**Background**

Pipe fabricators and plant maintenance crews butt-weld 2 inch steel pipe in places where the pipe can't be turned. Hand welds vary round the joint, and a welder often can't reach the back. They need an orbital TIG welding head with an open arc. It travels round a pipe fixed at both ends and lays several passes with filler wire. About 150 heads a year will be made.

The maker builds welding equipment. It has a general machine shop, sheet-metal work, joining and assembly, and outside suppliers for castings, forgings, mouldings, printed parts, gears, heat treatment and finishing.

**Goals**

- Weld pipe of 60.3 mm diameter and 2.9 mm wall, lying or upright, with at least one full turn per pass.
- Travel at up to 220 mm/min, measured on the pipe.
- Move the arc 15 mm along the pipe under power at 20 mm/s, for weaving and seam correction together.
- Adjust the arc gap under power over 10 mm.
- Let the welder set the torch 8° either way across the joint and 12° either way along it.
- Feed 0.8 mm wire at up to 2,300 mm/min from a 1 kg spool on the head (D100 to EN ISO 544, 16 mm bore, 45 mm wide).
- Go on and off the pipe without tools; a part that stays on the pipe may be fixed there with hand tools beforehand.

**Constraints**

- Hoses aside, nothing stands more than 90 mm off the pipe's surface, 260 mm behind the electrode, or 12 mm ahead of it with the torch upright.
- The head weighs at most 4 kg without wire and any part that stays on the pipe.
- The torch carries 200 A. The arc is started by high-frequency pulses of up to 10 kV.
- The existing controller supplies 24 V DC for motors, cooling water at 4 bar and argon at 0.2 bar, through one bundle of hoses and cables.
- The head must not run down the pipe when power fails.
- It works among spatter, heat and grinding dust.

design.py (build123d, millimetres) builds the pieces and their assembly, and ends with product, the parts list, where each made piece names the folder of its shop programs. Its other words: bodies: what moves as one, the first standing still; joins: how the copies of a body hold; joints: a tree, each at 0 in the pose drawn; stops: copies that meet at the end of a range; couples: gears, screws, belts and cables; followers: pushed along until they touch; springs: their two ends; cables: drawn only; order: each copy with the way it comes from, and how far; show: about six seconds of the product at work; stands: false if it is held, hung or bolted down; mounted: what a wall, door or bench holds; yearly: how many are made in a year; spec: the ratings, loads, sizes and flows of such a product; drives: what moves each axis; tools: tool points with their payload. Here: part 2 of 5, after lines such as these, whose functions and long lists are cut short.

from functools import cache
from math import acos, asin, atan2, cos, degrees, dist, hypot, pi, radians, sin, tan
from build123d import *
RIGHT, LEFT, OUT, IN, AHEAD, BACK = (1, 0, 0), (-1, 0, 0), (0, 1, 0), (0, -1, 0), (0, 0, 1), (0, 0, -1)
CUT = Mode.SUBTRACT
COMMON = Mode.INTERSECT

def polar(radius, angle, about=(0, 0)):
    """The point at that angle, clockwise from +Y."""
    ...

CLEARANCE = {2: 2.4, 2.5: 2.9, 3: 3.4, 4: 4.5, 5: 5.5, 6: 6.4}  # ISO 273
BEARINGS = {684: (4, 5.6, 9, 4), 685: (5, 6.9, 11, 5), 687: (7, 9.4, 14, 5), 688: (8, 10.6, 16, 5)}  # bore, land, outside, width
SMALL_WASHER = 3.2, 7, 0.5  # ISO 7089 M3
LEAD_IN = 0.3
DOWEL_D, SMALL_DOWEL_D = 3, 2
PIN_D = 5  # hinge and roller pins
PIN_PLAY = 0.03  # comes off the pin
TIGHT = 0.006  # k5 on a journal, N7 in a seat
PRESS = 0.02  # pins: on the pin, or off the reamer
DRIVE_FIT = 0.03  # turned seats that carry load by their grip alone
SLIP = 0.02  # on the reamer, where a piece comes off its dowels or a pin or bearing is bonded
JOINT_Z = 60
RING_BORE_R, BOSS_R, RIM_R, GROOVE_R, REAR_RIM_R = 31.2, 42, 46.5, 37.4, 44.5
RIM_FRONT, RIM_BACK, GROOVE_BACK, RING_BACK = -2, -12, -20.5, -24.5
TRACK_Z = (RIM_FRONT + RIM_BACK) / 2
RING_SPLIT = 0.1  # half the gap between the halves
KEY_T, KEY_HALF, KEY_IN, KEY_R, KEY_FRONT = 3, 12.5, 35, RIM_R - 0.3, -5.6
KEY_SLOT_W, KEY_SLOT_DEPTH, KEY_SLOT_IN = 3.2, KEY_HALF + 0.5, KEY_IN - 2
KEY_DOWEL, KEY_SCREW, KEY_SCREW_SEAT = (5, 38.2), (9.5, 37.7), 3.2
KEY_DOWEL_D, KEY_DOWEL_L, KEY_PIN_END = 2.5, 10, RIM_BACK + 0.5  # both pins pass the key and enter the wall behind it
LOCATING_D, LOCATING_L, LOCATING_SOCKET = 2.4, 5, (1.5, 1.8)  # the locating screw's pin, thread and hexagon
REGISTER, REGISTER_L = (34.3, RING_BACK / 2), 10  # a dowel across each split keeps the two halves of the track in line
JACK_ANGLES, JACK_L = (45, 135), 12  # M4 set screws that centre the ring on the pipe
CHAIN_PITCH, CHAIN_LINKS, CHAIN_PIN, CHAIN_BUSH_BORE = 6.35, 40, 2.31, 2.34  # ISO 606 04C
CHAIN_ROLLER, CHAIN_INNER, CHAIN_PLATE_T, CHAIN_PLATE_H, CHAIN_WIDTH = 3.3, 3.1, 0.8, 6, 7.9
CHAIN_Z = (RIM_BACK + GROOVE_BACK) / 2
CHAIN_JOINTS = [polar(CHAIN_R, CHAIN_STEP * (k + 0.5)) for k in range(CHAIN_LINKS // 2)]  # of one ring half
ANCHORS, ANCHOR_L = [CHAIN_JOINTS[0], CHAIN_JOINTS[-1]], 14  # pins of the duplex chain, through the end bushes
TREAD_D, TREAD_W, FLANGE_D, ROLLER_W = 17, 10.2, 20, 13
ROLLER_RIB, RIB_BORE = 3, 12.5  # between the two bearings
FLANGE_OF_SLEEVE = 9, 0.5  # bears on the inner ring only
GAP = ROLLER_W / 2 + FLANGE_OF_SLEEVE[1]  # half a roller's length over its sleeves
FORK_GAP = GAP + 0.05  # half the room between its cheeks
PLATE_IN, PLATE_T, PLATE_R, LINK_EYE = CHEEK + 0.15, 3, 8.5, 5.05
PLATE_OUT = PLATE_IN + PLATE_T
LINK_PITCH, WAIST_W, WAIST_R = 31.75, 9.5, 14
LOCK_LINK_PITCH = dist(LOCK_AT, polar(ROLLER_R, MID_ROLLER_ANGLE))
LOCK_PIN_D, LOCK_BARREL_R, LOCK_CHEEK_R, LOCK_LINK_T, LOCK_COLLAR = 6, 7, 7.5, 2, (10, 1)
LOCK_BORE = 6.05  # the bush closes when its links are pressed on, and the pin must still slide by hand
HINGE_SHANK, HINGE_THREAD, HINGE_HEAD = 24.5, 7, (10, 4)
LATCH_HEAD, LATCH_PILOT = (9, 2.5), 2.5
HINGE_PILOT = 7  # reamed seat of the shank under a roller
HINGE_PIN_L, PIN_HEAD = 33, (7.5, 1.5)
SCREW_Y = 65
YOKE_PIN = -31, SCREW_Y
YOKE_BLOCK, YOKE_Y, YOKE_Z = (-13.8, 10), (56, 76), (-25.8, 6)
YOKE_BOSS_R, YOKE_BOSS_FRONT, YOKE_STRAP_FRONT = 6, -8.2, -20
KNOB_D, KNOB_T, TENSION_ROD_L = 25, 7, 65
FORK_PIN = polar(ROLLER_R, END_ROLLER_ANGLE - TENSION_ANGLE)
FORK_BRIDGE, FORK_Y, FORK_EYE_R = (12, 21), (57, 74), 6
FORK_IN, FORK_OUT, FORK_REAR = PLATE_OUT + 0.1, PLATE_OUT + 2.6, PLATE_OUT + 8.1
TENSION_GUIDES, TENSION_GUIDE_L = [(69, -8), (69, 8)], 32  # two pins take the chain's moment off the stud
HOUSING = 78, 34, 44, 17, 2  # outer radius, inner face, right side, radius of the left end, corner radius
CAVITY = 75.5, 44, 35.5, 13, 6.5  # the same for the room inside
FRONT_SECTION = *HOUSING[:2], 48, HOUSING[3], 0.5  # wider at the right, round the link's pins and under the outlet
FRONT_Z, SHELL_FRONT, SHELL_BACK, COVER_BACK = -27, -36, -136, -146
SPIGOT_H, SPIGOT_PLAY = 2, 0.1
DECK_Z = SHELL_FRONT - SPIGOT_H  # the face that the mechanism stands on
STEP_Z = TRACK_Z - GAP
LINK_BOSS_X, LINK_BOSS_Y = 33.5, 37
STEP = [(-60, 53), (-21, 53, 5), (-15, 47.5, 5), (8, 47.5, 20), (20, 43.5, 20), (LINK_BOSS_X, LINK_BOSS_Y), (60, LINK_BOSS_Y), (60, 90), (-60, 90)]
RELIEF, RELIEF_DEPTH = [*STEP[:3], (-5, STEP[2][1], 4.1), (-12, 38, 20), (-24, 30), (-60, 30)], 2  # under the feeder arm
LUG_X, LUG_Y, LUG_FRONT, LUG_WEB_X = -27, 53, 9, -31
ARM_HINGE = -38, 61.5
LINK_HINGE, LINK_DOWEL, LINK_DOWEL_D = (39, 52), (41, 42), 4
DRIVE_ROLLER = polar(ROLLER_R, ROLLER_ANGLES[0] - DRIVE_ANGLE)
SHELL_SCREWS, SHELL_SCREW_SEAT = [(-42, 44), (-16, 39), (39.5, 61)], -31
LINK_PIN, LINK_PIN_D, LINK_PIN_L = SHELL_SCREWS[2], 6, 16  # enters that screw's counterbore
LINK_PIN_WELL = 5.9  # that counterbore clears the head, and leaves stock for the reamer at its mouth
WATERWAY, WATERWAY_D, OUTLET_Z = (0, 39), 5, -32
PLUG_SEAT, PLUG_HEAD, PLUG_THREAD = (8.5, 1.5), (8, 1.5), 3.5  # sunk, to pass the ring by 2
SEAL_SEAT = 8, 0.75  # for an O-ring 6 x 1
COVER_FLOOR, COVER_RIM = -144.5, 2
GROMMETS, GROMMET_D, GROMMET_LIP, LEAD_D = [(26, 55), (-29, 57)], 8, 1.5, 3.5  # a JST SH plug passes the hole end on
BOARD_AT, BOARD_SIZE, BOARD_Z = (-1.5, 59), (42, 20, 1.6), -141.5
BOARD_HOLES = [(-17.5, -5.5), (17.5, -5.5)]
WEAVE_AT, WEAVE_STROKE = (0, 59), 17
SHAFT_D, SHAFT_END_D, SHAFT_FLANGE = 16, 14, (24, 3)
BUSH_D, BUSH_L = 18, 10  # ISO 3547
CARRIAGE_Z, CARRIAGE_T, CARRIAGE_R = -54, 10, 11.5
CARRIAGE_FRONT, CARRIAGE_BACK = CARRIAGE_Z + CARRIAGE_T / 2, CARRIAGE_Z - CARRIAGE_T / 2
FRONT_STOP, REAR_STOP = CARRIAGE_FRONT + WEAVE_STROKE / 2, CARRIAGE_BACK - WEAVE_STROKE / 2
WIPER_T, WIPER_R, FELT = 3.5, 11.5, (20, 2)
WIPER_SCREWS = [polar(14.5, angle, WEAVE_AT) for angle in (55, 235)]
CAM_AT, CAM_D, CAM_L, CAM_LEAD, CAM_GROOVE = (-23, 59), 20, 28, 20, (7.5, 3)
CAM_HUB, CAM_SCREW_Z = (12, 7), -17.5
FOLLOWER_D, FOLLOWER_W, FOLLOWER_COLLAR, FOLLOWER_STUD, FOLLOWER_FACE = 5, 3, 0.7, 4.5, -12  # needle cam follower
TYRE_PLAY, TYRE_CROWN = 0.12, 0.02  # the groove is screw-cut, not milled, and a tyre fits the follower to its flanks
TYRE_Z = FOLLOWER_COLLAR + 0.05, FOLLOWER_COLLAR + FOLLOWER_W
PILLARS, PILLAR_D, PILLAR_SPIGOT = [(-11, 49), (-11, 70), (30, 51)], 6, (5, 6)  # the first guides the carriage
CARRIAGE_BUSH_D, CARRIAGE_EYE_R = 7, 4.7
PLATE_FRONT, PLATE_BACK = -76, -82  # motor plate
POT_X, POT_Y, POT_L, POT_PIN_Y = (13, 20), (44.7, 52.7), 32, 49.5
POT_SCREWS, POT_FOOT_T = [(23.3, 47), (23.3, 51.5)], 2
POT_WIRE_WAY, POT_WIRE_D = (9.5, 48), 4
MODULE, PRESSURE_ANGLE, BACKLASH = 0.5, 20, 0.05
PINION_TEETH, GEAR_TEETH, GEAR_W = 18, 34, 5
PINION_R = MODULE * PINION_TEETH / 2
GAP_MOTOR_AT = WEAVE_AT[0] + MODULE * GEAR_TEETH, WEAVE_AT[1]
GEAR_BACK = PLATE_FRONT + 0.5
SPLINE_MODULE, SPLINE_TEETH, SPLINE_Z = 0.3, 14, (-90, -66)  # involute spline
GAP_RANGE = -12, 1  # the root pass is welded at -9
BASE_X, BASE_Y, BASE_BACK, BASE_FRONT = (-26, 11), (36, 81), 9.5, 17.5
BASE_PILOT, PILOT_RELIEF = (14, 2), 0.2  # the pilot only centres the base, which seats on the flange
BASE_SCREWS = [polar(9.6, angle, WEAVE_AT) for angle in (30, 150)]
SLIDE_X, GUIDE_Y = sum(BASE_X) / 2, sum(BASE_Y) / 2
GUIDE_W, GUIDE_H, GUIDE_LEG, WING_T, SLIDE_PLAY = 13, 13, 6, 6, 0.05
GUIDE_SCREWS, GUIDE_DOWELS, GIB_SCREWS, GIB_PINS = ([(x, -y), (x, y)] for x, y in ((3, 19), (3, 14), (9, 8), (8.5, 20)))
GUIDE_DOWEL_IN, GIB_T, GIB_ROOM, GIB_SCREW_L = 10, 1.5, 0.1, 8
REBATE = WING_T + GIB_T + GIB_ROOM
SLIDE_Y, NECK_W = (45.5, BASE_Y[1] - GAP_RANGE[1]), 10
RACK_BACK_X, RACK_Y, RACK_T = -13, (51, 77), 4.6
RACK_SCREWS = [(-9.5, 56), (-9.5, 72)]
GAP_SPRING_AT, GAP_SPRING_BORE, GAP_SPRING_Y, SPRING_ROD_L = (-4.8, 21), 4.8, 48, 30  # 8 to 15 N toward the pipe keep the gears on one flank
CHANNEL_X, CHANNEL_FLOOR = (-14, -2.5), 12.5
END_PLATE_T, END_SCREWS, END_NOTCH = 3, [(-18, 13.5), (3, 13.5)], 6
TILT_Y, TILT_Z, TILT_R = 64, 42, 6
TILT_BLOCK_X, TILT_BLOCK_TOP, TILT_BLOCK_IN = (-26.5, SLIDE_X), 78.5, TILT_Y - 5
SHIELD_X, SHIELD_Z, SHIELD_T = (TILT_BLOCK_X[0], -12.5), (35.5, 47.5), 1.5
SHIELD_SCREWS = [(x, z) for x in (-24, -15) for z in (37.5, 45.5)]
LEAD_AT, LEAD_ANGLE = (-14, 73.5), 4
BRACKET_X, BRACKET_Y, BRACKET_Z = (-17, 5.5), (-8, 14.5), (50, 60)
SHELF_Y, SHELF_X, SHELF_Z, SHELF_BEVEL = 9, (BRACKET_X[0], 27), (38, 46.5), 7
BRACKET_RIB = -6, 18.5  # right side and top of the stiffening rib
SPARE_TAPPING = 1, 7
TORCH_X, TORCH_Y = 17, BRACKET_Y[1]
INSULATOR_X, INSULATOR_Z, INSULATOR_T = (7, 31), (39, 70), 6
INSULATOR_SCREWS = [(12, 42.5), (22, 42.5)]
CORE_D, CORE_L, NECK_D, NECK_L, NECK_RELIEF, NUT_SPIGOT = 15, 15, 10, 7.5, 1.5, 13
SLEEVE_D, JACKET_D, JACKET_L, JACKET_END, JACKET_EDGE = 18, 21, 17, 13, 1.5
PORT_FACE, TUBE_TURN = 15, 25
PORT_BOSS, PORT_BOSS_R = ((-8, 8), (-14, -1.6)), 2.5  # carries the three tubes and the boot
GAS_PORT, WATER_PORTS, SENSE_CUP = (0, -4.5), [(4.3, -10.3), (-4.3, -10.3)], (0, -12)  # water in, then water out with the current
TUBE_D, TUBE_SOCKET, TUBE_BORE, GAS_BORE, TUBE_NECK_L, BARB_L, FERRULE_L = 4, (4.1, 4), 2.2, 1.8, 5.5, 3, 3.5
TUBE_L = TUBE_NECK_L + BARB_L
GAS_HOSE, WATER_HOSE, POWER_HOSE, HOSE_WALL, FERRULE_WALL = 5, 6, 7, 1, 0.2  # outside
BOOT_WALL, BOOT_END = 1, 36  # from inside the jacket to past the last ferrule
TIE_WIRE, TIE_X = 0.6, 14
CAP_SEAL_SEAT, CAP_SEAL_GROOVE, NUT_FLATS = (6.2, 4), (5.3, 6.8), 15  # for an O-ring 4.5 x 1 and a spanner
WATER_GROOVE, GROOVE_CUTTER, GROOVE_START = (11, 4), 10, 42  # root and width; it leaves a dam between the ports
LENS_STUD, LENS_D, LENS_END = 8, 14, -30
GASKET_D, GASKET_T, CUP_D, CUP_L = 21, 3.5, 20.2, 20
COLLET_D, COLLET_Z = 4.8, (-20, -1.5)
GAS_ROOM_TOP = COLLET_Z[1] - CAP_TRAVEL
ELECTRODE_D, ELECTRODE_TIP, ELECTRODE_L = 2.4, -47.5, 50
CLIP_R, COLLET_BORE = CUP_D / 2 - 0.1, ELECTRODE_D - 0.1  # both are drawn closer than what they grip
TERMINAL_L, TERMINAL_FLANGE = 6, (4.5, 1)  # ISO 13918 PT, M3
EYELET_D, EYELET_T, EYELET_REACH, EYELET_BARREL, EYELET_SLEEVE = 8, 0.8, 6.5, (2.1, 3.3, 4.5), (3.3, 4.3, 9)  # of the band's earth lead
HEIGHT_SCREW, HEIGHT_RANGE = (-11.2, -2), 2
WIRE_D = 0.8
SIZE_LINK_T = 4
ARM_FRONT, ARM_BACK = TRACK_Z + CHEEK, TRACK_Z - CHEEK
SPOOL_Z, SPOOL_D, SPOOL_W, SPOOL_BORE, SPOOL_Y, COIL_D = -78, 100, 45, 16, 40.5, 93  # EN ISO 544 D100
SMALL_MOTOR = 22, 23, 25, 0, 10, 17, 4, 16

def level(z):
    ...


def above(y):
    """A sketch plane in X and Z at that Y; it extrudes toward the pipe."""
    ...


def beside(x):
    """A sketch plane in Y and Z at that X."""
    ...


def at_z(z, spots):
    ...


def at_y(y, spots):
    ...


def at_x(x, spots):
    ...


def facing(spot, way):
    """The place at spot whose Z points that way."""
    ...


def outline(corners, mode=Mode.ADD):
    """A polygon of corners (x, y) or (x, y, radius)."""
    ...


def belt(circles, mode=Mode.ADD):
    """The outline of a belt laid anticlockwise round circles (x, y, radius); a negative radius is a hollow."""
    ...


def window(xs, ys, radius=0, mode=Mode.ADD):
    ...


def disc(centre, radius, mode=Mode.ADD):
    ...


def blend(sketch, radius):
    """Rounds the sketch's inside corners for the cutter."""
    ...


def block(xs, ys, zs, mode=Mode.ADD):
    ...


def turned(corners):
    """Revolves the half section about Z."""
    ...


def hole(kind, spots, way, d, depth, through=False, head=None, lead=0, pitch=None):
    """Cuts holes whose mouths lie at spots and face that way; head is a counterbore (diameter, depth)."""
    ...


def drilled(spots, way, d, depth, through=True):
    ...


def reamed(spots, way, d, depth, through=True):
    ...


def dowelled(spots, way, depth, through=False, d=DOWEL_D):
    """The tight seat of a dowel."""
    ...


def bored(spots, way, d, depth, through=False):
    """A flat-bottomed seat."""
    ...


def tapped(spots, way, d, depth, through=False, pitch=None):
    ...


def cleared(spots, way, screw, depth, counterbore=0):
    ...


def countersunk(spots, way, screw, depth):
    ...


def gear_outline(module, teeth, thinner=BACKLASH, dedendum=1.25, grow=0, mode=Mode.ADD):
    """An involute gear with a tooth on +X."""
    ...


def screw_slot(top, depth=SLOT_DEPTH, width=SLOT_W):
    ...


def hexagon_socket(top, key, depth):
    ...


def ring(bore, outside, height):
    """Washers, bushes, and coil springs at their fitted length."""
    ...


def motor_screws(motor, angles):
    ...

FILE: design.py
def drive_chain():
    """One half's length of chain. It ends in inner links, one pitch from the other half's, so that the ring opens."""
    with BuildPart() as chain:
        for first, inside in ((0, CHAIN_INNER / 2), (1, CHAIN_INNER / 2 + CHAIN_PLATE_T + 0.05)):
            with BuildSketch(level(CHAIN_Z + inside), level(CHAIN_Z - inside - CHAIN_PLATE_T)):
                for a, b in zip(CHAIN_JOINTS[first::2], CHAIN_JOINTS[first + 1::2]):
                    belt([(*a, CHAIN_PLATE_H / 2 - 0.1), (*b, CHAIN_PLATE_H / 2 - 0.1)])
            extrude(amount=CHAIN_PLATE_T)
        with Locations(*at_z(CHAIN_Z, CHAIN_JOINTS)):
            Cylinder(CHAIN_ROLLER / 2, CHAIN_INNER)
        with Locations(*at_z(CHAIN_Z, CHAIN_JOINTS[1:-1])):
            Cylinder(CHAIN_PIN / 2, CHAIN_WIDTH)
        drilled(at_z(RIM_BACK, ANCHORS), AHEAD, CHAIN_BUSH_BORE, RIM_BACK - GROOVE_BACK)
    return chain.part


def spool():
    with BuildPart() as part:
        turned([(SPOOL_BORE, 0), (SPOOL_D, 0), (SPOOL_D, 2.5), (58, 2.5), (58, SPOOL_W - 2.5), (SPOOL_D, SPOOL_W - 2.5), (SPOOL_D, SPOOL_W), (SPOOL_BORE, SPOOL_W)])
        with BuildSketch(level(SPOOL_W), level(SPOOL_W / 2 - 1)):
            Circle(27)
            Circle(11, mode=CUT)
            with PolarLocations(0, 2):
                Rectangle(60, 3, mode=CUT)
                Rectangle(3, 60, mode=CUT)
        extrude(amount=1 - SPOOL_W / 2, mode=CUT)
        drilled([(45, 0, SPOOL_W), (-45, 0, SPOOL_W)], AHEAD, 2.5, 2.5)  # for the wire's end
    return part.part


def wire_coil():
    """The top layer's turns are drawn as waves."""
    waves = 16
    crests = [(COIL_D / 2 - (k + 1) % 2 * WIRE_D / 3, 2.5 + k * (SPOOL_W - 5) / waves / 2) for k in range(2 * waves + 1)]
    with BuildPart() as coil:
        with BuildSketch(Plane.XZ):
            with BuildLine():
                Spline(*crests)
                Polyline(crests[-1], (29, SPOOL_W - 2.5), (29, 2.5), crests[0])
            make_face()
        revolve(axis=Axis.Z)
    return coil.part


def gas_lens():
    """Its cone closes the collet."""
    with BuildPart() as lens:
        turned([(5.2, 6 - CORE_L), (LENS_STUD, 6 - CORE_L, 0.4), (LENS_STUD, -CORE_L), (11, -CORE_L), (11, -JACKET_L), (LENS_D, -JACKET_L), (LENS_D, LENS_END), (12.5, LENS_END), (12.5, LENS_END + 1), (5, LENS_END + 1), (5, LENS_END - 1), (2.5, LENS_END - 1), (2.5, COLLET_Z[0] - 0.35), (5.2, COLLET_Z[0] + 1)])
        with PolarLocations(3.6, 4):
            block((-1.2, 1.2), (-0.6, 0.6), (LENS_END + 1, COLLET_Z[0] + 2.5), CUT)  # gas ways to the screen
    return lens.part


def gas_cup():
    top = -JACKET_L - GASKET_T
    with BuildPart() as cup:
        with BuildSketch(Plane.XZ):
            outline([(LENS_D / 2, top), (CUP_D / 2, top, 0.5), (CUP_D / 2, top - CUP_L, 1.5), (7.5, top - CUP_L, 0.5), (7.5, LENS_END), (LENS_D / 2, LENS_END)])
        revolve(axis=Axis.Z)
    return cup.part


def collet():
    with BuildPart() as part:
        turned([(COLLET_BORE, COLLET_Z[0] + 5), (COLLET_BORE, COLLET_Z[0]), (COLLET_D, COLLET_Z[0], 0.8), (COLLET_D - 0.8, COLLET_Z[0] + 6), (COLLET_D - 0.8, COLLET_Z[1] - 2), (COLLET_D, COLLET_Z[1] - 2), (COLLET_D, COLLET_Z[1]), (ELECTRODE_D + 0.2, COLLET_Z[1]), (ELECTRODE_D + 0.2, COLLET_Z[0] + 5)])
        block((-3, 3), (-0.2, 0.2), (COLLET_Z[0], COLLET_Z[0] + 12), CUT)
    return part.part


def electrode():
    with BuildPart() as part:
        turned([(0, ELECTRODE_TIP), (0.4, ELECTRODE_TIP), (ELECTRODE_D, ELECTRODE_TIP + 4), (ELECTRODE_D, ELECTRODE_TIP + ELECTRODE_L), (0, ELECTRODE_TIP + ELECTRODE_L)])
    return part.part


def boss_section(wall):
    (left, right), (low, high), r = *PORT_BOSS, PORT_BOSS_R
    belt([(y, z, r + wall) for y, z in ((left + r, low + r), (right - r, low + r), (right - r, high - r), (left + r, high - r))])


def torch_boot():
    """A silicone sleeve, as it sits: stretched over the boss, and closed on the three hoses."""
    hoses = [*[(spot, POWER_HOSE) for spot in WATER_PORTS[::-1]], *[((side * GAS_HOSE / 2, GAS_PORT[1]), GAS_HOSE) for side in (1, -1)]]
    with BuildPart() as boot:
        for wall, mode in ((BOOT_WALL, Mode.ADD), (0, CUT)):
            with BuildSketch(beside(PORT_FACE)) as mouth:
                boss_section(wall)
            extrude(amount=SLEEVE_D / 2 - PORT_FACE, mode=mode)
            with BuildSketch(beside(BOOT_END), mode=Mode.PRIVATE) as tail:
                belt([(*spot, d / 2 + FERRULE_WALL + 0.1 + wall) for spot, d in hoses])
            loft([mouth.sketch, tail.sketch], ruled=True, mode=mode)
    return boot.part


def boot_tie():
    """One turn of wire, twisted shut behind, binds boot and braid to the boss."""
    with BuildPart() as tie:
        with BuildSketch(beside(TIE_X), mode=Mode.PRIVATE) as turn:
            boss_section(BOOT_WALL + TIE_WIRE / 2 - 0.1)
        path = turn.sketch.wire()
        with BuildSketch(Plane(path @ 0, z_dir=path % 0)):
            Circle(TIE_WIRE / 2)
        sweep(path=path)
        with Locations(facing((TIE_X, PORT_BOSS[0][1] + BOOT_WALL + 0.1, sum(PORT_BOSS[1]) / 2), OUT)):
            turned([(0, 0), (2 * TIE_WIRE, 0), (2 * TIE_WIRE, 2.5, 0.2), (0, 2.5)])
    return tie.part


def weld_stud():
    flange, height = TERMINAL_FLANGE
    with BuildPart() as stud:
        turned([(0, 0), (flange, 0), (flange, height), (3, height), (3, TERMINAL_L, 0.3), (0, TERMINAL_L)])
    return stud.part


def ring_terminal():
    """Its barrel stands beside the stud, on -Y."""
    with BuildPart() as terminal:
        with BuildSketch():
            belt([(0, 0, EYELET_D / 2), (0, -EYELET_REACH, EYELET_BARREL[1] / 2)])
            Circle(SMALL_WASHER[0] / 2, mode=CUT)
        extrude(amount=EYELET_T)
        with Locations((0, -EYELET_REACH, EYELET_T)):
            add(ring(*EYELET_BARREL))
    return terminal.part


# ---------------------------------------------------------------- Guide ring

def both_ends(spot):
    return [spot, (spot[0], -spot[1])]


def make_ring_half():
    """Its own key is dowelled in one end; the other half's key slides into the other end, under a locating screw."""
    with BuildPart() as half:
        turned([(2 * RING_BORE_R, 0, 0.5), (2 * BOSS_R, 0, 0.3), (2 * BOSS_R, RIM_FRONT), (2 * RIM_R, RIM_FRONT, 0.4), (2 * RIM_R, RIM_BACK), (2 * GROOVE_R, RIM_BACK), (2 * GROOVE_R, GROOVE_BACK), (2 * REAR_RIM_R, GROOVE_BACK), (2 * REAR_RIM_R, RING_BACK, 0.4), (2 * RING_BORE_R, RING_BACK, 0.5)])
        block((-RIM_R - 1, RING_SPLIT), (-RIM_R - 1, RIM_R + 1), (RING_BACK - 1, 1), CUT)
        with BuildSketch(beside(0)):
            for side in (-1, 1):
                window(sorted((side * KEY_SLOT_IN, side * (RIM_R + 4))), (KEY_FRONT - KEY_SLOT_W, KEY_FRONT), KEY_SLOT_W / 2)
        extrude(amount=KEY_SLOT_DEPTH, mode=CUT)
        cleared(at_z(0, both_ends(KEY_SCREW)), AHEAD, 2.5, -KEY_FRONT, counterbore=KEY_SCREW_SEAT)
        dowelled([(*KEY_DOWEL, 0)], AHEAD, -RIM_BACK, through=True, d=KEY_DOWEL_D)
        hole("reamed", at_z(0, both_ends(KEY_DOWEL)[1:]), AHEAD, LOCATING_D, -RIM_BACK, True)
        tapped(at_z(0, both_ends(KEY_DOWEL)[1:]), AHEAD, 3, -KEY_FRONT, through=True)
        reamed(at_z(RING_BACK, ANCHORS), BACK, CHAIN_PIN + SLIP, ANCHOR_L, through=False)
        dowelled([(RING_SPLIT, *REGISTER)], LEFT, REGISTER_L / 2)
        reamed([(RING_SPLIT, -REGISTER[0], REGISTER[1])], LEFT, DOWEL_D + SLIP, REGISTER_L / 2 + 0.3, through=False)
        for angle in JACK_ANGLES:
            tapped([(*polar(RIM_R, angle), TRACK_Z)], (*polar(1, angle), 0), 4, RIM_R - RING_BORE_R + 0.3, through=True)
    return half.part


def make_ring_key():
    with BuildPart() as key:
        with BuildSketch():
            window((-KEY_HALF, KEY_HALF), (KEY_IN, RIM_R), 1)
            Circle(KEY_R, mode=COMMON)
        extrude(amount=KEY_T)
        tapped([(side * KEY_SCREW[0], KEY_SCREW[1], KEY_T) for side in (-1, 1)], AHEAD, 2.5, KEY_T, through=True)
        for side, d in ((1, KEY_DOWEL_D), (-1, LOCATING_D)):
            reamed([(side * KEY_DOWEL[0], KEY_DOWEL[1], KEY_T)], AHEAD, d, KEY_T)
    return key.part


def make_locating_screw():
    """Its pin works in double shear; the shoulder lies on the key, at z = 0."""
    pin, end = LOCATING_D - PIN_PLAY, KEY_PIN_END - KEY_FRONT
    with BuildPart() as screw:
        turned([(0, LOCATING_L), (3, LOCATING_L), (3, 0), (pin, -LEAD_IN), (pin, end, 0.3), (0, end)])
        drilled([(0, 0, LOCATING_L)], AHEAD, LOCATING_SOCKET[0], LOCATING_SOCKET[1] + 0.2, through=False)
        hexagon_socket(LOCATING_L, *LOCATING_SOCKET)
    return screw.part


# ---------------------------------------------------------------- Rollers, clamping chain and tensioner

def make_roller():
    seat, side, tread, rib = BEARINGS[687][2] - TIGHT, ROLLER_W / 2, TREAD_W / 2, ROLLER_RIB / 2
    half = [(RIB_BORE, rib), (seat, rib), (seat, side, LEAD_IN), (FLANGE_D, side, 0.3), (FLANGE_D, tread), (TREAD_D, tread)]
    with BuildPart() as roller:
        turned(half + [(c[0], -c[1], *c[2:]) for c in half[::-1]])
    return roller.part


def spacer(bore, outside, length):
    with BuildPart() as part:
        turned([(bore, 0), (outside, 0), (outside, length), (bore, length)])
    return part.part


def flanged_sleeve(length):
    """Tight in a bearing's inner ring. Two meet in the roller's middle, at z = 0, so that a screw's pull passes the balls by."""
    bore, seat, flange = PIN_D + SLIP, BEARINGS[687][0] + TIGHT, FLANGE_OF_SLEEVE[0]
    with BuildPart() as sleeve:
        turned([(bore, 0, LEAD_IN), (seat, 0, LEAD_IN), (seat, ROLLER_W / 2), (flange, ROLLER_W / 2), (flange, length, LEAD_IN), (bore, length, LEAD_IN)])
    return sleeve.part


def make_roller_sleeve():
    return flanged_sleeve(GAP)


def make_link_spacer():
    return flanged_sleeve(PLATE_IN - 0.05)


def make_roller_cap():
    with BuildPart() as cap:
        turned([(PIN_D + 0.1, 0), (15, 0, 0.3), (15, 2), (12, SIZE_LINK_T), (PIN_D + 0.1, SIZE_LINK_T, LEAD_IN)])
    return cap.part


def make_roller_pin():
    shank, groove = PIN_D, -2 * PLATE_OUT - 0.05
    with BuildPart() as pin:
        turned([(0, PIN_HEAD[1]), (PIN_HEAD[0], PIN_HEAD[1], 0.5), (PIN_HEAD[0], 0), (shank, 0), (shank, groove), (4, groove), (4, groove - 0.8), (shank, groove - 0.8), (shank, groove - 2.3, 0.4), (0, groove - 2.3)])
    return pin.part


def make_hinge_pin():
    shank = PIN_D - PIN_PLAY
    with BuildPart() as pin:
        turned([(0, PIN_HEAD[1]), (PIN_HEAD[0], PIN_HEAD[1], 0.5), (PIN_HEAD[0], 0), (shank, 0), (shank, -HINGE_PIN_L, 0.5), (0, -HINGE_PIN_L)])
        drilled([(0, 0, PIN_HEAD[1])], AHEAD, 2, 0.6, through=False)
    return pin.part


def slotted_screw(head, height, shank, threaded):
    """A fitted shank, a relief and an M4 end."""
    with BuildPart() as screw:
        turned([(0, height), (head, height, 0.5), (head, 0), (PIN_D - PIN_PLAY, 0), (PIN_D - PIN_PLAY, -shank), (3, -shank), (3, -shank - 1.5), (4, -shank - 1.5), (4, -shank - threaded, 0.5), (0, -shank - threaded)])
        screw_slot(height)
    return screw.part


def make_hinge_screw():
    return slotted_screw(*HINGE_HEAD, HINGE_SHANK, HINGE_THREAD)


LATCH_SHANK = FORK_OUT + FORK_IN + LATCH_PILOT - 0.2  # the shank lies in both cheeks
LATCH_THREAD = FORK_OUT + FORK_REAR - LATCH_SHANK


def make_latch_screw():
    return slotted_screw(*LATCH_HEAD, LATCH_SHANK, LATCH_THREAD)


def make_lock_plate():
    with BuildPart() as plate:
        with BuildSketch():
            waist = WAIST_W / 2 + WAIST_R
            belt([(0, 0, PLATE_R), (LINK_PITCH / 2, -waist, -WAIST_R), (LINK_PITCH, 0, PLATE_R), (LINK_PITCH / 2, waist, -WAIST_R)])
        extrude(amount=PLATE_T)
        reamed([(0, 0, PLATE_T)], AHEAD, PIN_D - PRESS, PLATE_T)
        reamed([(LINK_PITCH, 0, PLATE_T)], AHEAD, LOCK_PIN_D, PLATE_T)
    return plate.part


def make_chain_plate():
    with BuildPart() as plate:
        with BuildSketch():
            belt([(0, 0, PLATE_R), (LINK_PITCH, 0, PLATE_R)])
        extrude(amount=PLATE_T)
        reamed([(0, 0, PLATE_T)], AHEAD, PIN_D - PRESS, PLATE_T)
        reamed([(LINK_PITCH, 0, PLATE_T)], AHEAD, PIN_D, PLATE_T)
    return plate.part


def make_lock_link():
    with BuildPart() as link:
        with BuildSketch():
            belt([(0, 0, LOCK_BARREL_R), (LOCK_LINK_PITCH, 0, LOCK_CHEEK_R)])
        extrude(amount=LOCK_LINK_T)
        reamed([(0, 0, LOCK_LINK_T)], AHEAD, BEARINGS[688][0] - DRIVE_FIT, LOCK_LINK_T)
        reamed([(LOCK_LINK_PITCH, 0, LOCK_LINK_T)], AHEAD, LINK_EYE, LOCK_LINK_T)
    return link.part


LOCK_SEATS = -LOCK_COLLAR[1] / 2 - BEARINGS[688][3], LOCK_COLLAR[1] / 2

def make_lock_bush():
    """Joins the two lock links and keeps their bearings on when the pin is drawn."""
    seat, collar, end = BEARINGS[688][0] + TIGHT, LOCK_COLLAR[1] / 2, FORK_GAP + LOCK_LINK_T
    half = [(LOCK_BORE, end, LEAD_IN), (seat, end, LEAD_IN), (seat, collar), (LOCK_COLLAR[0], collar)]
    with BuildPart() as bush:
        turned(half + [(c[0], -c[1], *c[2:]) for c in half[::-1]])
    return bush.part


def make_lock_spacer():
    return spacer(BEARINGS[688][0] + 0.1, LOCK_COLLAR[0], FORK_GAP + LOCK_SEATS[0])


def make_tension_fork():
    with BuildPart() as fork:
        with BuildSketch(level(-FORK_REAR)) as side:
            belt([(FORK_BRIDGE[0] + 1, FORK_Y[0] + 1, 1), (*FORK_PIN, FORK_EYE_R), (FORK_BRIDGE[1] - 1, FORK_Y[0] + 5, 1)])
            window(FORK_BRIDGE, FORK_Y, 1)
            blend(side, 3.1)
        extrude(amount=FORK_REAR + FORK_OUT)
        block((FORK_BRIDGE[1], 40), (30, 80), (-FORK_IN, FORK_IN), CUT)
        block((0, 40), (30, FORK_Y[0]), (-FORK_IN, FORK_IN), CUT)
        reamed([(*FORK_PIN, FORK_OUT)], AHEAD, PIN_D, FORK_OUT + FORK_IN + LATCH_PILOT, through=False)
        tapped([(*FORK_PIN, -FORK_REAR)], BACK, 4, FORK_REAR - FORK_IN - LATCH_PILOT, through=True)
        dowelled(at_x(FORK_BRIDGE[0], TENSION_GUIDES), LEFT, FORK_BRIDGE[1] - FORK_BRIDGE[0], through=True, d=PIN_D)
        tapped([(FORK_BRIDGE[0], SCREW_Y, 0)], LEFT, 6, FORK_BRIDGE[1] - FORK_BRIDGE[0], through=True)
    return fork.part


def make_tension_yoke():
    with BuildPart() as yoke:
        with BuildSketch(level(YOKE_Z[0])):
            window(YOKE_BLOCK, YOKE_Y, 1.5)
        extrude(amount=YOKE_Z[1] - YOKE_Z[0])
        with BuildSketch(level(YOKE_Z[0])):
            belt([(*YOKE_PIN, YOKE_BOSS_R), (YOKE_BLOCK[0] + 1.5, YOKE_Y[0] + 1.5, 1.5), (YOKE_BLOCK[0] + 1.5, YOKE_Y[1] - 1.5, 1.5)])
        extrude(amount=YOKE_STRAP_FRONT - YOKE_Z[0])
        with BuildSketch(level(YOKE_Z[0])):
            disc(YOKE_PIN, YOKE_BOSS_R)
        extrude(amount=YOKE_BOSS_FRONT - YOKE_Z[0])
        reamed([(*YOKE_PIN, YOKE_BOSS_FRONT)], AHEAD, PIN_D, YOKE_BOSS_FRONT - YOKE_Z[0])
        cleared([(YOKE_BLOCK[1], SCREW_Y, TRACK_Z)], RIGHT, 6, YOKE_BLOCK[1] - YOKE_BLOCK[0])
        reamed([(YOKE_BLOCK[1], y, TRACK_Z + z) for y, z in TENSION_GUIDES], RIGHT, LINK_EYE, YOKE_BLOCK[1] - YOKE_BLOCK[0])
    return yoke.part


def make_tension_knob():
    with BuildPart() as knob:
        turned([(6, 0), (KNOB_D, 0, 0.6), (KNOB_D, KNOB_T, 0.6), (6, KNOB_T)])
        tapped([(0, KNOB_D / 2, KNOB_T / 2)], OUT, 3, KNOB_D / 2 - 2, through=True)
    return knob.part


# ---------------------------------------------------------------- Torch drive module

def housing_section(sizes, inset=0, mode=Mode.ADD):
    outer, inner, right, end, corner = sizes
    with BuildSketch(mode=Mode.PRIVATE) as section:
        Circle(outer - inset)
        window((-outer, right - inset), (inner + inset, outer), mode=COMMON)
        fillet(section.vertices().sort_by(Axis.X)[0], end - inset)
        fillet(section.vertices().group_by(Axis.X)[-1], corner - inset)
    add(section.sketch_local, mode=mode)


def hinge_seat(spot, top, plain):
    """The reamed seat and the thread of a hinge screw."""
    hole("reamed", [(*spot, top)], AHEAD, PIN_D, plain, lead=LEAD_IN)
    tapped([(*spot, top)], AHEAD, 4, plain + HINGE_THREAD + 0.5)


def make_drive_front():
    with BuildPart() as front:
        with BuildSketch(level(SHELL_FRONT)):
            housing_section(FRONT_SECTION)
        extrude(amount=FRONT_Z - SHELL_FRONT)
        with BuildSketch(level(FRONT_Z)):
            housing_section(FRONT_SECTION)
            outline(STEP, COMMON)
        extrude(amount=STEP_Z - FRONT_Z)
        with BuildSketch(level(STEP_Z)):
            housing_section(FRONT_SECTION)
            window((LINK_BOSS_X, 60), (LINK_BOSS_Y, 90), mode=COMMON)
        extrude(amount=-STEP_Z)
        with BuildSketch(level(STEP_Z)):
            housing_section(FRONT_SECTION)
            window((-60, LUG_X), (LUG_Y, 90), mode=COMMON)
        extrude(amount=LUG_FRONT - STEP_Z)
        with BuildSketch(level(FRONT_Z)):
            outline(RELIEF)
        extrude(amount=-RELIEF_DEPTH, mode=CUT)
        block((-60, LUG_WEB_X), (LUG_Y - 5, 90), (ARM_BACK - 0.1, ARM_FRONT + 0.1), CUT)
        with BuildSketch(level(DECK_Z)):
            housing_section(CAVITY, SPIGOT_PLAY)
        extrude(amount=SPIGOT_H)
        with BuildSketch(level(FRONT_STOP)):
            disc(WEAVE_AT, BUSH_D / 2 + 2)
        extrude(amount=DECK_Z - FRONT_STOP)
        bored([(*WEAVE_AT, STEP_Z)], AHEAD, BUSH_D, STEP_Z - FRONT_STOP, through=True)
        tapped(at_z(STEP_Z, WIPER_SCREWS), AHEAD, 2.5, 6)
        hinge_seat(DRIVE_ROLLER, STEP_Z, HINGE_PILOT)
        hinge_seat(LINK_HINGE, 0, HINGE_PILOT - STEP_Z)
        dowelled([(*LINK_DOWEL, 0)], AHEAD, LINK_PIN_L - SIZE_LINK_T + 0.2, d=LINK_PIN_D)
        reamed([(*ARM_HINGE, LUG_FRONT)], AHEAD, PIN_D, HINGE_PIN_L + 0.5, through=False)
        tapped([(ARM_HINGE[0], LUG_Y, (LUG_FRONT + ARM_FRONT) / 2)], IN, 3, ARM_HINGE[1] - LUG_Y - 1.5, through=True)
        cleared(at_z(FRONT_Z, SHELL_SCREWS[:2]), AHEAD, 3, FRONT_Z - SHELL_FRONT, counterbore=FRONT_Z - SHELL_SCREW_SEAT)
        hole("drilled", [(*LINK_PIN, 0)], AHEAD, CLEARANCE[3], -SHELL_FRONT, True, head=(LINK_PIN_WELL, -SHELL_SCREW_SEAT))
        reamed([(*LINK_PIN, 0)], AHEAD, LINK_PIN_D + SLIP, LINK_PIN_L - SIZE_LINK_T + 1, through=False)
        hole("drilled", [(*WATERWAY, FRONT_Z)], AHEAD, 4.2, FRONT_Z - SHELL_FRONT, True, head=PLUG_SEAT)
        tapped([(*WATERWAY, FRONT_Z)], AHEAD, 5, 6)
        drilled([(FRONT_SECTION[2], WATERWAY[1], OUTLET_Z)], RIGHT, 4.2, FRONT_SECTION[2] - WATERWAY[0], through=False)
        tapped([(FRONT_SECTION[2], WATERWAY[1], OUTLET_Z)], RIGHT, 5, 7)
        reamed(at_z(DECK_Z, PILLARS), BACK, PILLAR_SPIGOT[0], PILLAR_SPIGOT[1] + 0.3, through=False)
        bored([(*CAM_AT, DECK_Z)], BACK, BEARINGS[684][2] + SLIP, BEARINGS[684][3])
        drilled([(*CAM_AT, DECK_Z)], BACK, 7, BEARINGS[684][3] + 0.5, through=False)
        tapped(at_z(DECK_Z, POT_SCREWS), BACK, 2, 4.6)
    return front.part


def make_drive_shell():
    length = SHELL_FRONT - SHELL_BACK
    with BuildPart() as shell:
        with BuildSketch(level(SHELL_BACK)):
            housing_section(HOUSING)
            housing_section(CAVITY, mode=CUT)
        extrude(amount=length)
        for z, way in ((SHELL_FRONT, AHEAD), (SHELL_BACK, BACK)):
            hole("drilled", [(*WATERWAY, z)], way, WATERWAY_D, length / 2, True, head=SEAL_SEAT)
            tapped(at_z(z, SHELL_SCREWS), way, 3, 8)
    return shell.part


BOARD_SCREWS = [(BOARD_AT[0] + x, BOARD_AT[1] + y) for x, y in BOARD_HOLES]


def make_drive_cover():
    thickness = SHELL_BACK - COVER_BACK
    with BuildPart() as cover:
        with BuildSketch(level(COVER_BACK)):
            housing_section(HOUSING)
        extrude(amount=thickness)
        with BuildSketch(level(SHELL_BACK)):
            housing_section(CAVITY, SPIGOT_PLAY)
        extrude(amount=SPIGOT_H)
        with BuildSketch(level(COVER_FLOOR)):
            housing_section(CAVITY, COVER_RIM)
        extrude(amount=thickness + SPIGOT_H, mode=CUT)
        with BuildSketch(level(COVER_FLOOR)):
            with Locations(*BOARD_SCREWS):
                Circle(2.5)
        extrude(amount=BOARD_Z - COVER_FLOOR)
        tapped(at_z(BOARD_Z, BOARD_SCREWS), AHEAD, 2, BOARD_Z - COVER_BACK, through=True)
        drilled(at_z(COVER_FLOOR, GROMMETS), AHEAD, GROMMET_D, COVER_FLOOR - COVER_BACK)
        cleared(at_z(COVER_BACK, SHELL_SCREWS), BACK, 3, thickness, counterbore=5)
        drilled([(*WATERWAY, COVER_BACK)], BACK, 4.2, thickness)
        tapped([(*WATERWAY, COVER_BACK)], BACK, 5, 6)
    return cover.part


def make_junction_board():
    with BuildPart() as board:
        with BuildSketch():
            Rectangle(*BOARD_SIZE[:2])
            with Locations(*BOARD_HOLES):
                Circle(1.1, mode=CUT)
        extrude(amount=BOARD_SIZE[2])
    return board.part


def make_wiper_cap():
    with BuildPart() as cap:
        with BuildSketch():
            for spot in WIPER_SCREWS:
                belt([(*WEAVE_AT, WIPER_R), (*spot, 3.5)])
        extrude(amount=WIPER_T)
        drilled([(*WEAVE_AT, 0)], BACK, SHAFT_D + 0.5, WIPER_T)
        bored([(*WEAVE_AT, 0)], BACK, *FELT)
        cleared(at_z(0, WIPER_SCREWS), BACK, 2.5, WIPER_T)
    return cap.part


def make_weave_shaft():
    flange, nose, seat = BASE_BACK - SHAFT_FLANGE[1], BASE_BACK + BASE_PILOT[1], BEARINGS[685]
    with BuildPart() as shaft:
        turned([(seat[2] - TIGHT, nose, LEAD_IN), (BASE_PILOT[0] - PIN_PLAY, nose, 0.3), (BASE_PILOT[0] - PIN_PLAY, BASE_BACK), (SHAFT_FLANGE[0], BASE_BACK), (SHAFT_FLANGE[0], flange, 0.3), (SHAFT_D - 0.04, flange), (SHAFT_D - 0.04, CARRIAGE_FRONT, 0.3), (SHAFT_END_D - PIN_PLAY, CARRIAGE_FRONT), (SHAFT_END_D - PIN_PLAY, CARRIAGE_BACK, 0.5),
                (7, CARRIAGE_BACK), (7, CARRIAGE_BACK + 7), (6.8, CARRIAGE_BACK + 7), (6.8, nose - seat[3] - 1), (9.5, nose - seat[3] - 1), (9.5, nose - seat[3]), (seat[2] - TIGHT, nose - seat[3])])
        block((-5, 5), (SHAFT_END_D / 2 - 0.5, SHAFT_D), (CARRIAGE_BACK, CARRIAGE_FRONT - 1), CUT)  # flat for the set screw
        tapped([(x - WEAVE_AT[0], y - WEAVE_AT[1], BASE_BACK) for x, y in BASE_SCREWS], AHEAD, 2.5, SHAFT_FLANGE[1], through=True)
    return shaft.part


def make_carriage():
    x, y = WEAVE_AT
    with BuildPart() as carriage:
        with BuildSketch():
            belt([(x, y, CARRIAGE_R), (*PILLARS[0], CARRIAGE_EYE_R)])
            window((FOLLOWER_FACE, x), (y - 6, y + 4), 1)
            window((x, POT_X[0] - 1.5), (POT_PIN_Y - 3.5, y), 1)
            window((-20, FOLLOWER_FACE), (y - 4.5, y + CARRIAGE_R), 1.6, CUT)
        extrude(amount=CARRIAGE_T / 2, both=True)
        bored([(x, y, CARRIAGE_T / 2)], AHEAD, SHAFT_END_D, CARRIAGE_T, through=True)
        reamed([(*PILLARS[0], CARRIAGE_T / 2)], AHEAD, CARRIAGE_BUSH_D, CARRIAGE_T)
        tapped([(FOLLOWER_FACE, y, 0)], LEFT, 2.5, x - SHAFT_END_D / 2 - FOLLOWER_FACE + 0.2, through=True)
        drilled([(POT_X[0] - 1.5, POT_PIN_Y, 0)], RIGHT, 3, 5, through=False)
        tapped([(x, y + CARRIAGE_R, 0)], OUT, 3, 5, through=True)
    return carriage.part


def make_cam():
    """The groove passes +X at z = 0."""
    half, hub, face, bearing = CAM_L / 2, -CAM_L / 2 - CAM_HUB[1], DECK_Z - CARRIAGE_Z, BEARINGS[684]
    root, width = CAM_D / 2 - CAM_GROOVE[1], CAM_GROOVE[0]
    with BuildSketch(Plane.XZ) as section:
        window((root, CAM_D / 2 + 1), (-width / 2, width / 2))
    turn = sweep(section.sketch, Helix(CAM_LEAD, CAM_LEAD, CAM_D / 2), is_frenet=True)
    with BuildPart() as cam:
        turned([(0, face + bearing[3]), (bearing[0] + TIGHT, face + bearing[3], 0.3), (bearing[0] + TIGHT, face), (5.4, face), (5.4, half), (CAM_D, half, 0.4), (CAM_D, -half), (CAM_HUB[0], -half), (CAM_HUB[0], hub, 0.4), (0, hub)])
        for z in (-CAM_LEAD, 0):
            add(Pos(0, 0, z) * turn, mode=CUT)
        reamed([(0, 0, hub)], BACK, SMALL_MOTOR[6], 10, through=False)
        tapped([(0, CAM_HUB[0] / 2, CAM_SCREW_Z)], OUT, 3, CAM_HUB[0] / 2 - 1, through=True)
    return cam.part


def tyre_radius(z):
    """Square to its flanks, the groove narrows toward its root, where the helix is steeper. The crown keeps the load off the tyre's edges."""
    slope = atan2(CAM_LEAD, 2 * pi * (FOLLOWER_FACE - CAM_AT[0] - z))
    off_middle = (2 * z - sum(TYRE_Z)) / (TYRE_Z[1] - TYRE_Z[0])
    return (CAM_GROOVE[0] - TYRE_PLAY) / 2 * cos(slope) - TYRE_CROWN * off_middle ** 2


def make_follower_tyre():
    (low, top), bore, blank = TYRE_Z, FOLLOWER_D + SLIP, 2 * tyre_radius(TYRE_Z[0]) + 0.2
    with BuildPart() as tyre:
        turned([(bore, low, 0.2), (blank, low), (blank, top), (bore, top)])
        with BuildSketch(Plane.XZ):
            with BuildLine():
                tread = ThreePointArc(*[(tyre_radius(z), z) for z in (low, (low + top) / 2, top)])
                Polyline(tread @ 1, (blank, top), (blank, low), tread @ 0)
            make_face()
        revolve(axis=Axis.Z, mode=CUT)
    return tyre.part


def make_pillar():
    spigot, stop, end = PILLAR_SPIGOT[0] + DRIVE_FIT, REAR_STOP - DECK_Z, PLATE_FRONT - DECK_Z
    with BuildPart() as pillar:
        turned([(0, PILLAR_SPIGOT[1]), (spigot, PILLAR_SPIGOT[1], 0.4), (spigot, 0), (PILLAR_D - 0.04, 0), (PILLAR_D - 0.04, stop), (8, stop), (8, end, 0.3), (0, end)])
        tapped([(0, 0, end)], BACK, 3, 7)
    return pillar.part


SMALL_MOTOR_SCREWS = [(x + dx, y + dy) for x, y in (CAM_AT, GAP_MOTOR_AT) for dx, dy in motor_screws(SMALL_MOTOR, (0, 180))]
MOTOR_SCREW_SEAT = 3


def make_motor_plate():
    thickness = PLATE_FRONT - PLATE_BACK
    with BuildPart() as plate:
        with BuildSketch(level(PLATE_BACK)):
            housing_section(CAVITY, 0.4)
        extrude(amount=thickness)
        bored(at_z(PLATE_FRONT, (CAM_AT, GAP_MOTOR_AT)), AHEAD, SMALL_MOTOR[4], thickness, through=True)
        drilled([(*WEAVE_AT, PLATE_FRONT)], AHEAD, 14, thickness)
        bored([(*WEAVE_AT, PLATE_FRONT)], AHEAD, BEARINGS[688][2] - TIGHT, BEARINGS[688][3])
        cleared(at_z(PLATE_FRONT, SMALL_MOTOR_SCREWS), AHEAD, 2.5, thickness, counterbore=MOTOR_SCREW_SEAT)
        cleared(at_z(PLATE_FRONT, PILLARS), AHEAD, 3, thickness)
        drilled([(*POT_WIRE_WAY, PLATE_FRONT)], AHEAD, POT_WIRE_D, thickness)
    return plate.part


PINION_BACK = BASE_BACK + BASE_PILOT[1]


def make_spline_shaft():
    shaft, groove, tip = PIN_D - PIN_PLAY, CARRIAGE_BACK - 0.05, SPLINE_MODULE * (SPLINE_TEETH + 2)
    with BuildPart() as spline:
        turned([(0, BASE_FRONT - 0.2), (4 + PRESS, BASE_FRONT - 0.2, 0.3), (4 + PRESS, PINION_BACK), (shaft, PINION_BACK), (shaft, groove), (4, groove), (4, groove - 0.8), (shaft, groove - 0.8), (shaft, groove - 2), (3.3, groove - 2), (3.3, SPLINE_Z[1]), (tip, SPLINE_Z[1]), (tip, SPLINE_Z[0], 0.4), (0, SPLINE_Z[0])])
        with BuildSketch(level(SPLINE_Z[0])):
            Circle(tip)
            gear_outline(SPLINE_MODULE, SPLINE_TEETH, grow=0.01, mode=CUT)
        extrude(amount=SPLINE_Z[1] - SPLINE_Z[0], mode=CUT)
    return spline.part


def cut_teeth(teeth, start, end):
    with BuildSketch(level(start), mode=Mode.PRIVATE) as gaps:
        Circle(MODULE * teeth)
        gear_outline(MODULE, teeth, grow=0.01, mode=CUT)
    extrude(gaps.sketch, end - start, mode=CUT)


def make_slide_pinion():
    tip, start, end = MODULE * (PINION_TEETH + 2), BASE_FRONT - RACK_T - PINION_BACK, BASE_FRONT - 0.2 - PINION_BACK
    with BuildPart() as pinion:
        turned([(4, 0), (6.8, 0), (6.8, start), (tip, start), (tip, end), (4, end)])
        cut_teeth(PINION_TEETH, start, end)
    return pinion.part


def make_spline_hub():
    """The bronze hub that the spline shaft slides through as the torch weaves."""
    journal, collar = BEARINGS[688][0], PLATE_FRONT - GEAR_BACK
    end = collar - BEARINGS[688][3]
    with BuildPart() as hub:
        turned([(3, GEAR_W), (journal + DRIVE_FIT, GEAR_W, 0.3), (journal + DRIVE_FIT, 0), (10, 0), (10, collar), (journal + TIGHT, collar), (journal + TIGHT, end, 0.3), (3, end)])
        with BuildSketch(level(end)):
            gear_outline(SPLINE_MODULE, SPLINE_TEETH, thinner=0, dedendum=0.75, grow=0.06)
        extrude(amount=GEAR_W - end, mode=CUT)
    return hub.part


def make_spline_gear():
    bore, tip = BEARINGS[688][0], MODULE * (GEAR_TEETH + 2)
    with BuildPart() as gear:
        turned([(bore, 0, LEAD_IN), (tip, 0), (tip, GEAR_W), (bore, GEAR_W)])
        cut_teeth(GEAR_TEETH, 0, GEAR_W)
    return gear.part


GEAR_HUB, GEAR_SCREW_Z = (10, 5), GEAR_W + 2.5


def make_motor_gear():
    tip, end = MODULE * (GEAR_TEETH + 2), GEAR_W + GEAR_HUB[1]
    with BuildPart() as gear:
        turned([(SMALL_MOTOR[6], 0), (tip, 0), (tip, GEAR_W), (GEAR_HUB[0], GEAR_W), (GEAR_HUB[0], end, 0.3), (SMALL_MOTOR[6], end)])
        cut_teeth(GEAR_TEETH, 0, GEAR_W)
        tapped([(0, GEAR_HUB[0] / 2, GEAR_SCREW_Z)], OUT, 2.5, GEAR_HUB[0] / 2 - 1, through=True)
    return gear.part


# ---------------------------------------------------------------- Arc-gap slide

def under_guides(spots):
    return [(edge + side * x, GUIDE_Y + y) for edge, side in zip(BASE_X, (1, -1)) for x, y in spots]


def make_slide_base():
    thickness = BASE_FRONT - BASE_BACK
    with BuildPart() as base:
        block(BASE_X, BASE_Y, (BASE_BACK, BASE_FRONT))
        with BuildSketch(level(CHANNEL_FLOOR)):
            window(CHANNEL_X, (RACK_Y[0] + GAP_RANGE[0], BASE_Y[1] + 5), 1.6)
        extrude(amount=thickness, mode=CUT)
        hole("bored", [(*WEAVE_AT, BASE_FRONT)], AHEAD, 11, thickness, True)
        bored([(*WEAVE_AT, BASE_BACK)], BACK, BASE_PILOT[0], BASE_PILOT[1] + PILOT_RELIEF)
        cleared(at_z(BASE_FRONT, BASE_SCREWS), AHEAD, 2.5, thickness, counterbore=3)
        tapped(at_z(BASE_FRONT, under_guides(GUIDE_SCREWS)), AHEAD, 2.5, thickness, through=True)
        reamed(at_z(BASE_FRONT, under_guides(GUIDE_DOWELS)), AHEAD, SMALL_DOWEL_D, thickness)
        tapped(at_y(BASE_Y[1], END_SCREWS), OUT, 3, 5.8)
    return base.part


def make_slide_guide():
    half = (BASE_Y[1] - BASE_Y[0]) / 2
    with BuildPart() as guide:
        block((0, GUIDE_W), (-half, half), (0, GUIDE_H))
        block((GUIDE_LEG, GUIDE_W), (-half, half), (0, REBATE), CUT)
        cleared(at_z(0, GUIDE_SCREWS), BACK, 2.5, GUIDE_H)
        reamed(at_z(0, GUIDE_DOWELS), BACK, SMALL_DOWEL_D, GUIDE_DOWEL_IN + 0.5, through=False)
        reamed(at_z(REBATE, GIB_PINS), BACK, SMALL_DOWEL_D, GUIDE_H - REBATE)
        tapped(at_z(GUIDE_H, GIB_SCREWS), AHEAD, 4, GUIDE_H - REBATE, through=True)
    return guide.part


def make_gib():
    """Lies between the gib screws and the slide's wing, and hangs on two pins of the guide."""
    half = (BASE_Y[1] - BASE_Y[0]) / 2 - 0.3
    with BuildPart() as gib:
        with BuildSketch():
            window((GUIDE_LEG + 0.2, GUIDE_W), (-half, half), 0.5)
        extrude(amount=GIB_T)
        drilled(at_z(GIB_T, GIB_PINS), AHEAD, SMALL_DOWEL_D + 0.1, GIB_T)
    return gib.part


def make_slide():
    wing, top = (BASE_X[1] - BASE_X[0] - SLIDE_PLAY) / 2 - GUIDE_LEG, BASE_FRONT + GUIDE_H
    with BuildPart() as slide:
        block((SLIDE_X - wing, SLIDE_X + wing), SLIDE_Y, (BASE_FRONT, BASE_FRONT + WING_T))
        block((SLIDE_X - NECK_W / 2, SLIDE_X + NECK_W / 2), SLIDE_Y, (BASE_FRONT, top))
        with BuildSketch(beside(SLIDE_X)):
            window((TILT_Y - TILT_R, TILT_Y + TILT_R), (top - 1, TILT_Z))
            disc((TILT_Y, TILT_Z), TILT_R)
        extrude(amount=NECK_W / 2)
        tapped(at_z(BASE_FRONT, RACK_SCREWS), BACK, 2.5, 4.2)
        hole("bored", at_y(SLIDE_Y[1], [GAP_SPRING_AT]), OUT, GAP_SPRING_BORE, SLIDE_Y[1] - GAP_SPRING_Y)
        cleared([(SLIDE_X + NECK_W / 2, TILT_Y, TILT_Z)], RIGHT, 4, NECK_W / 2)
    return slide.part


RACK_PITCH_X = WEAVE_AT[0] - PINION_R
RACK_GAPS = [WEAVE_AT[1] + k * pi * MODULE for k in range(-4, 11)]


def make_rack():
    gap, lean = (pi * MODULE / 2 + BACKLASH) / 2, tan(radians(PRESSURE_ANGLE))
    with BuildPart() as rack:
        with BuildSketch(level(BASE_FRONT)):
            window((RACK_BACK_X, RACK_PITCH_X + MODULE), RACK_Y)
            for y in RACK_GAPS:
                outline([(RACK_PITCH_X + h * MODULE, y + side * (gap + h * MODULE * lean)) for h, side in ((-1.25, -1), (1.5, -1), (1.5, 1), (-1.25, 1))], CUT)
        extrude(amount=-RACK_T)
        countersunk(at_z(BASE_FRONT - RACK_T, RACK_SCREWS), BACK, 2.5, RACK_T)
    return rack.part


def make_end_plate():
    top, face = BASE_FRONT + GUIDE_H, BASE_Y[1] + END_PLATE_T
    with BuildPart() as plate:
        with BuildSketch(above(face)):
            window(BASE_X, (BASE_BACK, top), 1)
            window((SLIDE_X - NECK_W / 2, SLIDE_X + NECK_W / 2), (top - END_NOTCH, top + 5), 2, CUT)
        extrude(amount=END_PLATE_T)
        countersunk(at_y(face, END_SCREWS), OUT, 3, END_PLATE_T)
        dowelled(at_y(face, [GAP_SPRING_AT]), OUT, END_PLATE_T, through=True)
    return plate.part


# ---------------------------------------------------------------- Torch mount and torch

def make_tilt_block():
    face = BRACKET_Z[0]
    with BuildPart() as tilt:
        with BuildSketch(beside(TILT_BLOCK_X[0])):
            outline([(TILT_BLOCK_IN, SHIELD_Z[0]), (TILT_Y, SHIELD_Z[0]), (TILT_BLOCK_TOP, TILT_Z - 3, 2), (TILT_BLOCK_TOP, face), (LEAD_AT[1] - 6, face), (TILT_BLOCK_IN, SHIELD_Z[1])])
        extrude(amount=TILT_BLOCK_X[1] - TILT_BLOCK_X[0])
        tapped([(TILT_BLOCK_X[1], TILT_Y, TILT_Z)], RIGHT, 4, 12)
        tapped([(*LEAD_AT, face)], AHEAD, 4, 6.5)
        tapped(at_y(TILT_BLOCK_IN, SHIELD_SCREWS), IN, 2, 3.2)
    return tilt.part


def make_spatter_shield():
    with BuildPart() as shield:
        with BuildSketch(above(TILT_BLOCK_IN)):
            window(SHIELD_X, SHIELD_Z, 0.5)
        extrude(amount=SHIELD_T)
        drilled(at_y(TILT_BLOCK_IN, SHIELD_SCREWS), OUT, 2.2, SHIELD_T)
    return shield.part


def make_lead_bracket():
    top, depth = BRACKET_Y[1], BRACKET_Z[1] - BRACKET_Z[0]
    bevel = (SHELF_X[1], SHELF_Z[1] - SHELF_BEVEL * tan(radians(TUBE_TURN))), (SHELF_X[1] - SHELF_BEVEL, SHELF_Z[1])  # along the torch's jacket
    with BuildPart() as bracket:
        block(BRACKET_X, BRACKET_Y, BRACKET_Z)
        with BuildSketch(above(top)):
            outline([(SHELF_X[0], SHELF_Z[0]), (SHELF_X[1], SHELF_Z[0]), *bevel, (BRACKET_X[1], SHELF_Z[1], 4.1), (BRACKET_X[1], BRACKET_Z[1]), (SHELF_X[0], BRACKET_Z[1])])
        extrude(amount=top - SHELF_Y)
        block((SHELF_X[0], BRACKET_RIB[0]), (top, BRACKET_RIB[1]), (SHELF_Z[0], BRACKET_Z[1] - 4))
        cleared([(0, 0, BRACKET_Z[1])], AHEAD, 4, depth)
        tapped([(*HEIGHT_SCREW, BRACKET_Z[1])], AHEAD, 4, depth, through=True)
        tapped([(*SPARE_TAPPING, BRACKET_Z[1])], AHEAD, 2.5, 5)
        tapped(at_y(top, INSULATOR_SCREWS), OUT, 3, top - SHELF_Y, through=True)
    return bracket.part


def make_insulator():
    (left, right), (rear, front), top = INSULATOR_X, INSULATOR_Z, TORCH_Y + INSULATOR_T
    with BuildPart() as insulator:
        with BuildSketch(above(top)):
            outline([(left, rear, 1), (right, rear, 1), (right, front - 7, 1), (right - 7, front, 1), (left + 6, front, 1), (left, front - 6, 1)])
        extrude(amount=INSULATOR_T)
        drilled([(TORCH_X, top, JOINT_Z)], OUT, NUT_SPIGOT, INSULATOR_T)
        countersunk(at_y(top, INSULATOR_SCREWS), OUT, 3, INSULATOR_T)
    return insulator.part

def make_torch_core():
    (root, width), (seat, depth) = WATER_GROOVE, CAP_SEAL_SEAT
    path = (root + GROOVE_CUTTER) / 2
    with BuildPart() as core:
        turned([(6, NECK_L - depth), (seat, NECK_L - depth), (seat, NECK_L, LEAD_IN), (NECK_D, NECK_L, 0.6), (NECK_D, NECK_RELIEF), (8.5, NECK_RELIEF), (8.5, 0), (CORE_D, 0), (CORE_D, -CORE_L, 0.3), (LENS_STUD, -CORE_L), (LENS_STUD, 7 - CORE_L), (7, 7 - CORE_L), (7, GAS_ROOM_TOP), (6, GAS_ROOM_TOP + 0.2)])
        with BuildSketch(level(WATER_PORTS[0][1] - width / 2)):
            SlotArc(Edge.make_circle(path, start_angle=GROOVE_START, end_angle=360 - GROOVE_START), GROOVE_CUTTER)
        extrude(amount=width, mode=CUT)  # the water goes once round
        drilled(at_x(CORE_D / 2, [GAS_PORT]), RIGHT, TUBE_BORE, CORE_D / 2 - 2)
    return core.part


def keyhole(d, right):
    """Round about the electrode, and square toward the hoses."""
    Circle(d / 2)
    window((0, right), (-d / 2, d / 2))


def make_torch_sleeve():
    with BuildPart() as sleeve:
        with BuildSketch():
            keyhole(SLEEVE_D, SLEEVE_D / 2)
        extrude(amount=-CORE_L)
        with BuildSketch(beside(PORT_FACE)):
            window(*PORT_BOSS, PORT_BOSS_R)
        extrude(amount=SLEEVE_D / 2 - PORT_FACE)
        hole("bored", [(0, 0, 0)], AHEAD, CORE_D + 0.05, CORE_L, True)
        hole("drilled", at_x(PORT_FACE, [GAS_PORT, *WATER_PORTS]), RIGHT, 3, PORT_FACE - 3.5, True, head=TUBE_SOCKET)
        drilled(at_x(PORT_FACE, [SENSE_CUP]), RIGHT, 1.2, 3, through=False)  # solder cup of the sense lead
    return sleeve.part


def hose_tail(hose, stem, passage=TUBE_BORE, end=()):
    """Silver-soldered into the sleeve, whose face lies on z = 0. The hose is then pushed on and crimped, and never has to turn."""
    bore, tip, foot = hose - 2 * HOSE_WALL, stem + TUBE_L, -TUBE_SOCKET[1]
    step = [(TUBE_D, stem), (bore, stem)] if bore != TUBE_D else []
    barb = [(bore, tip - BARB_L), (bore + 0.6, tip - BARB_L), (bore + 0.6, tip - BARB_L + 0.3), (bore - 0.2, tip)]
    turned([(passage, foot), (TUBE_D, foot, LEAD_IN), *step, *barb, *(end or [(passage, tip)])])
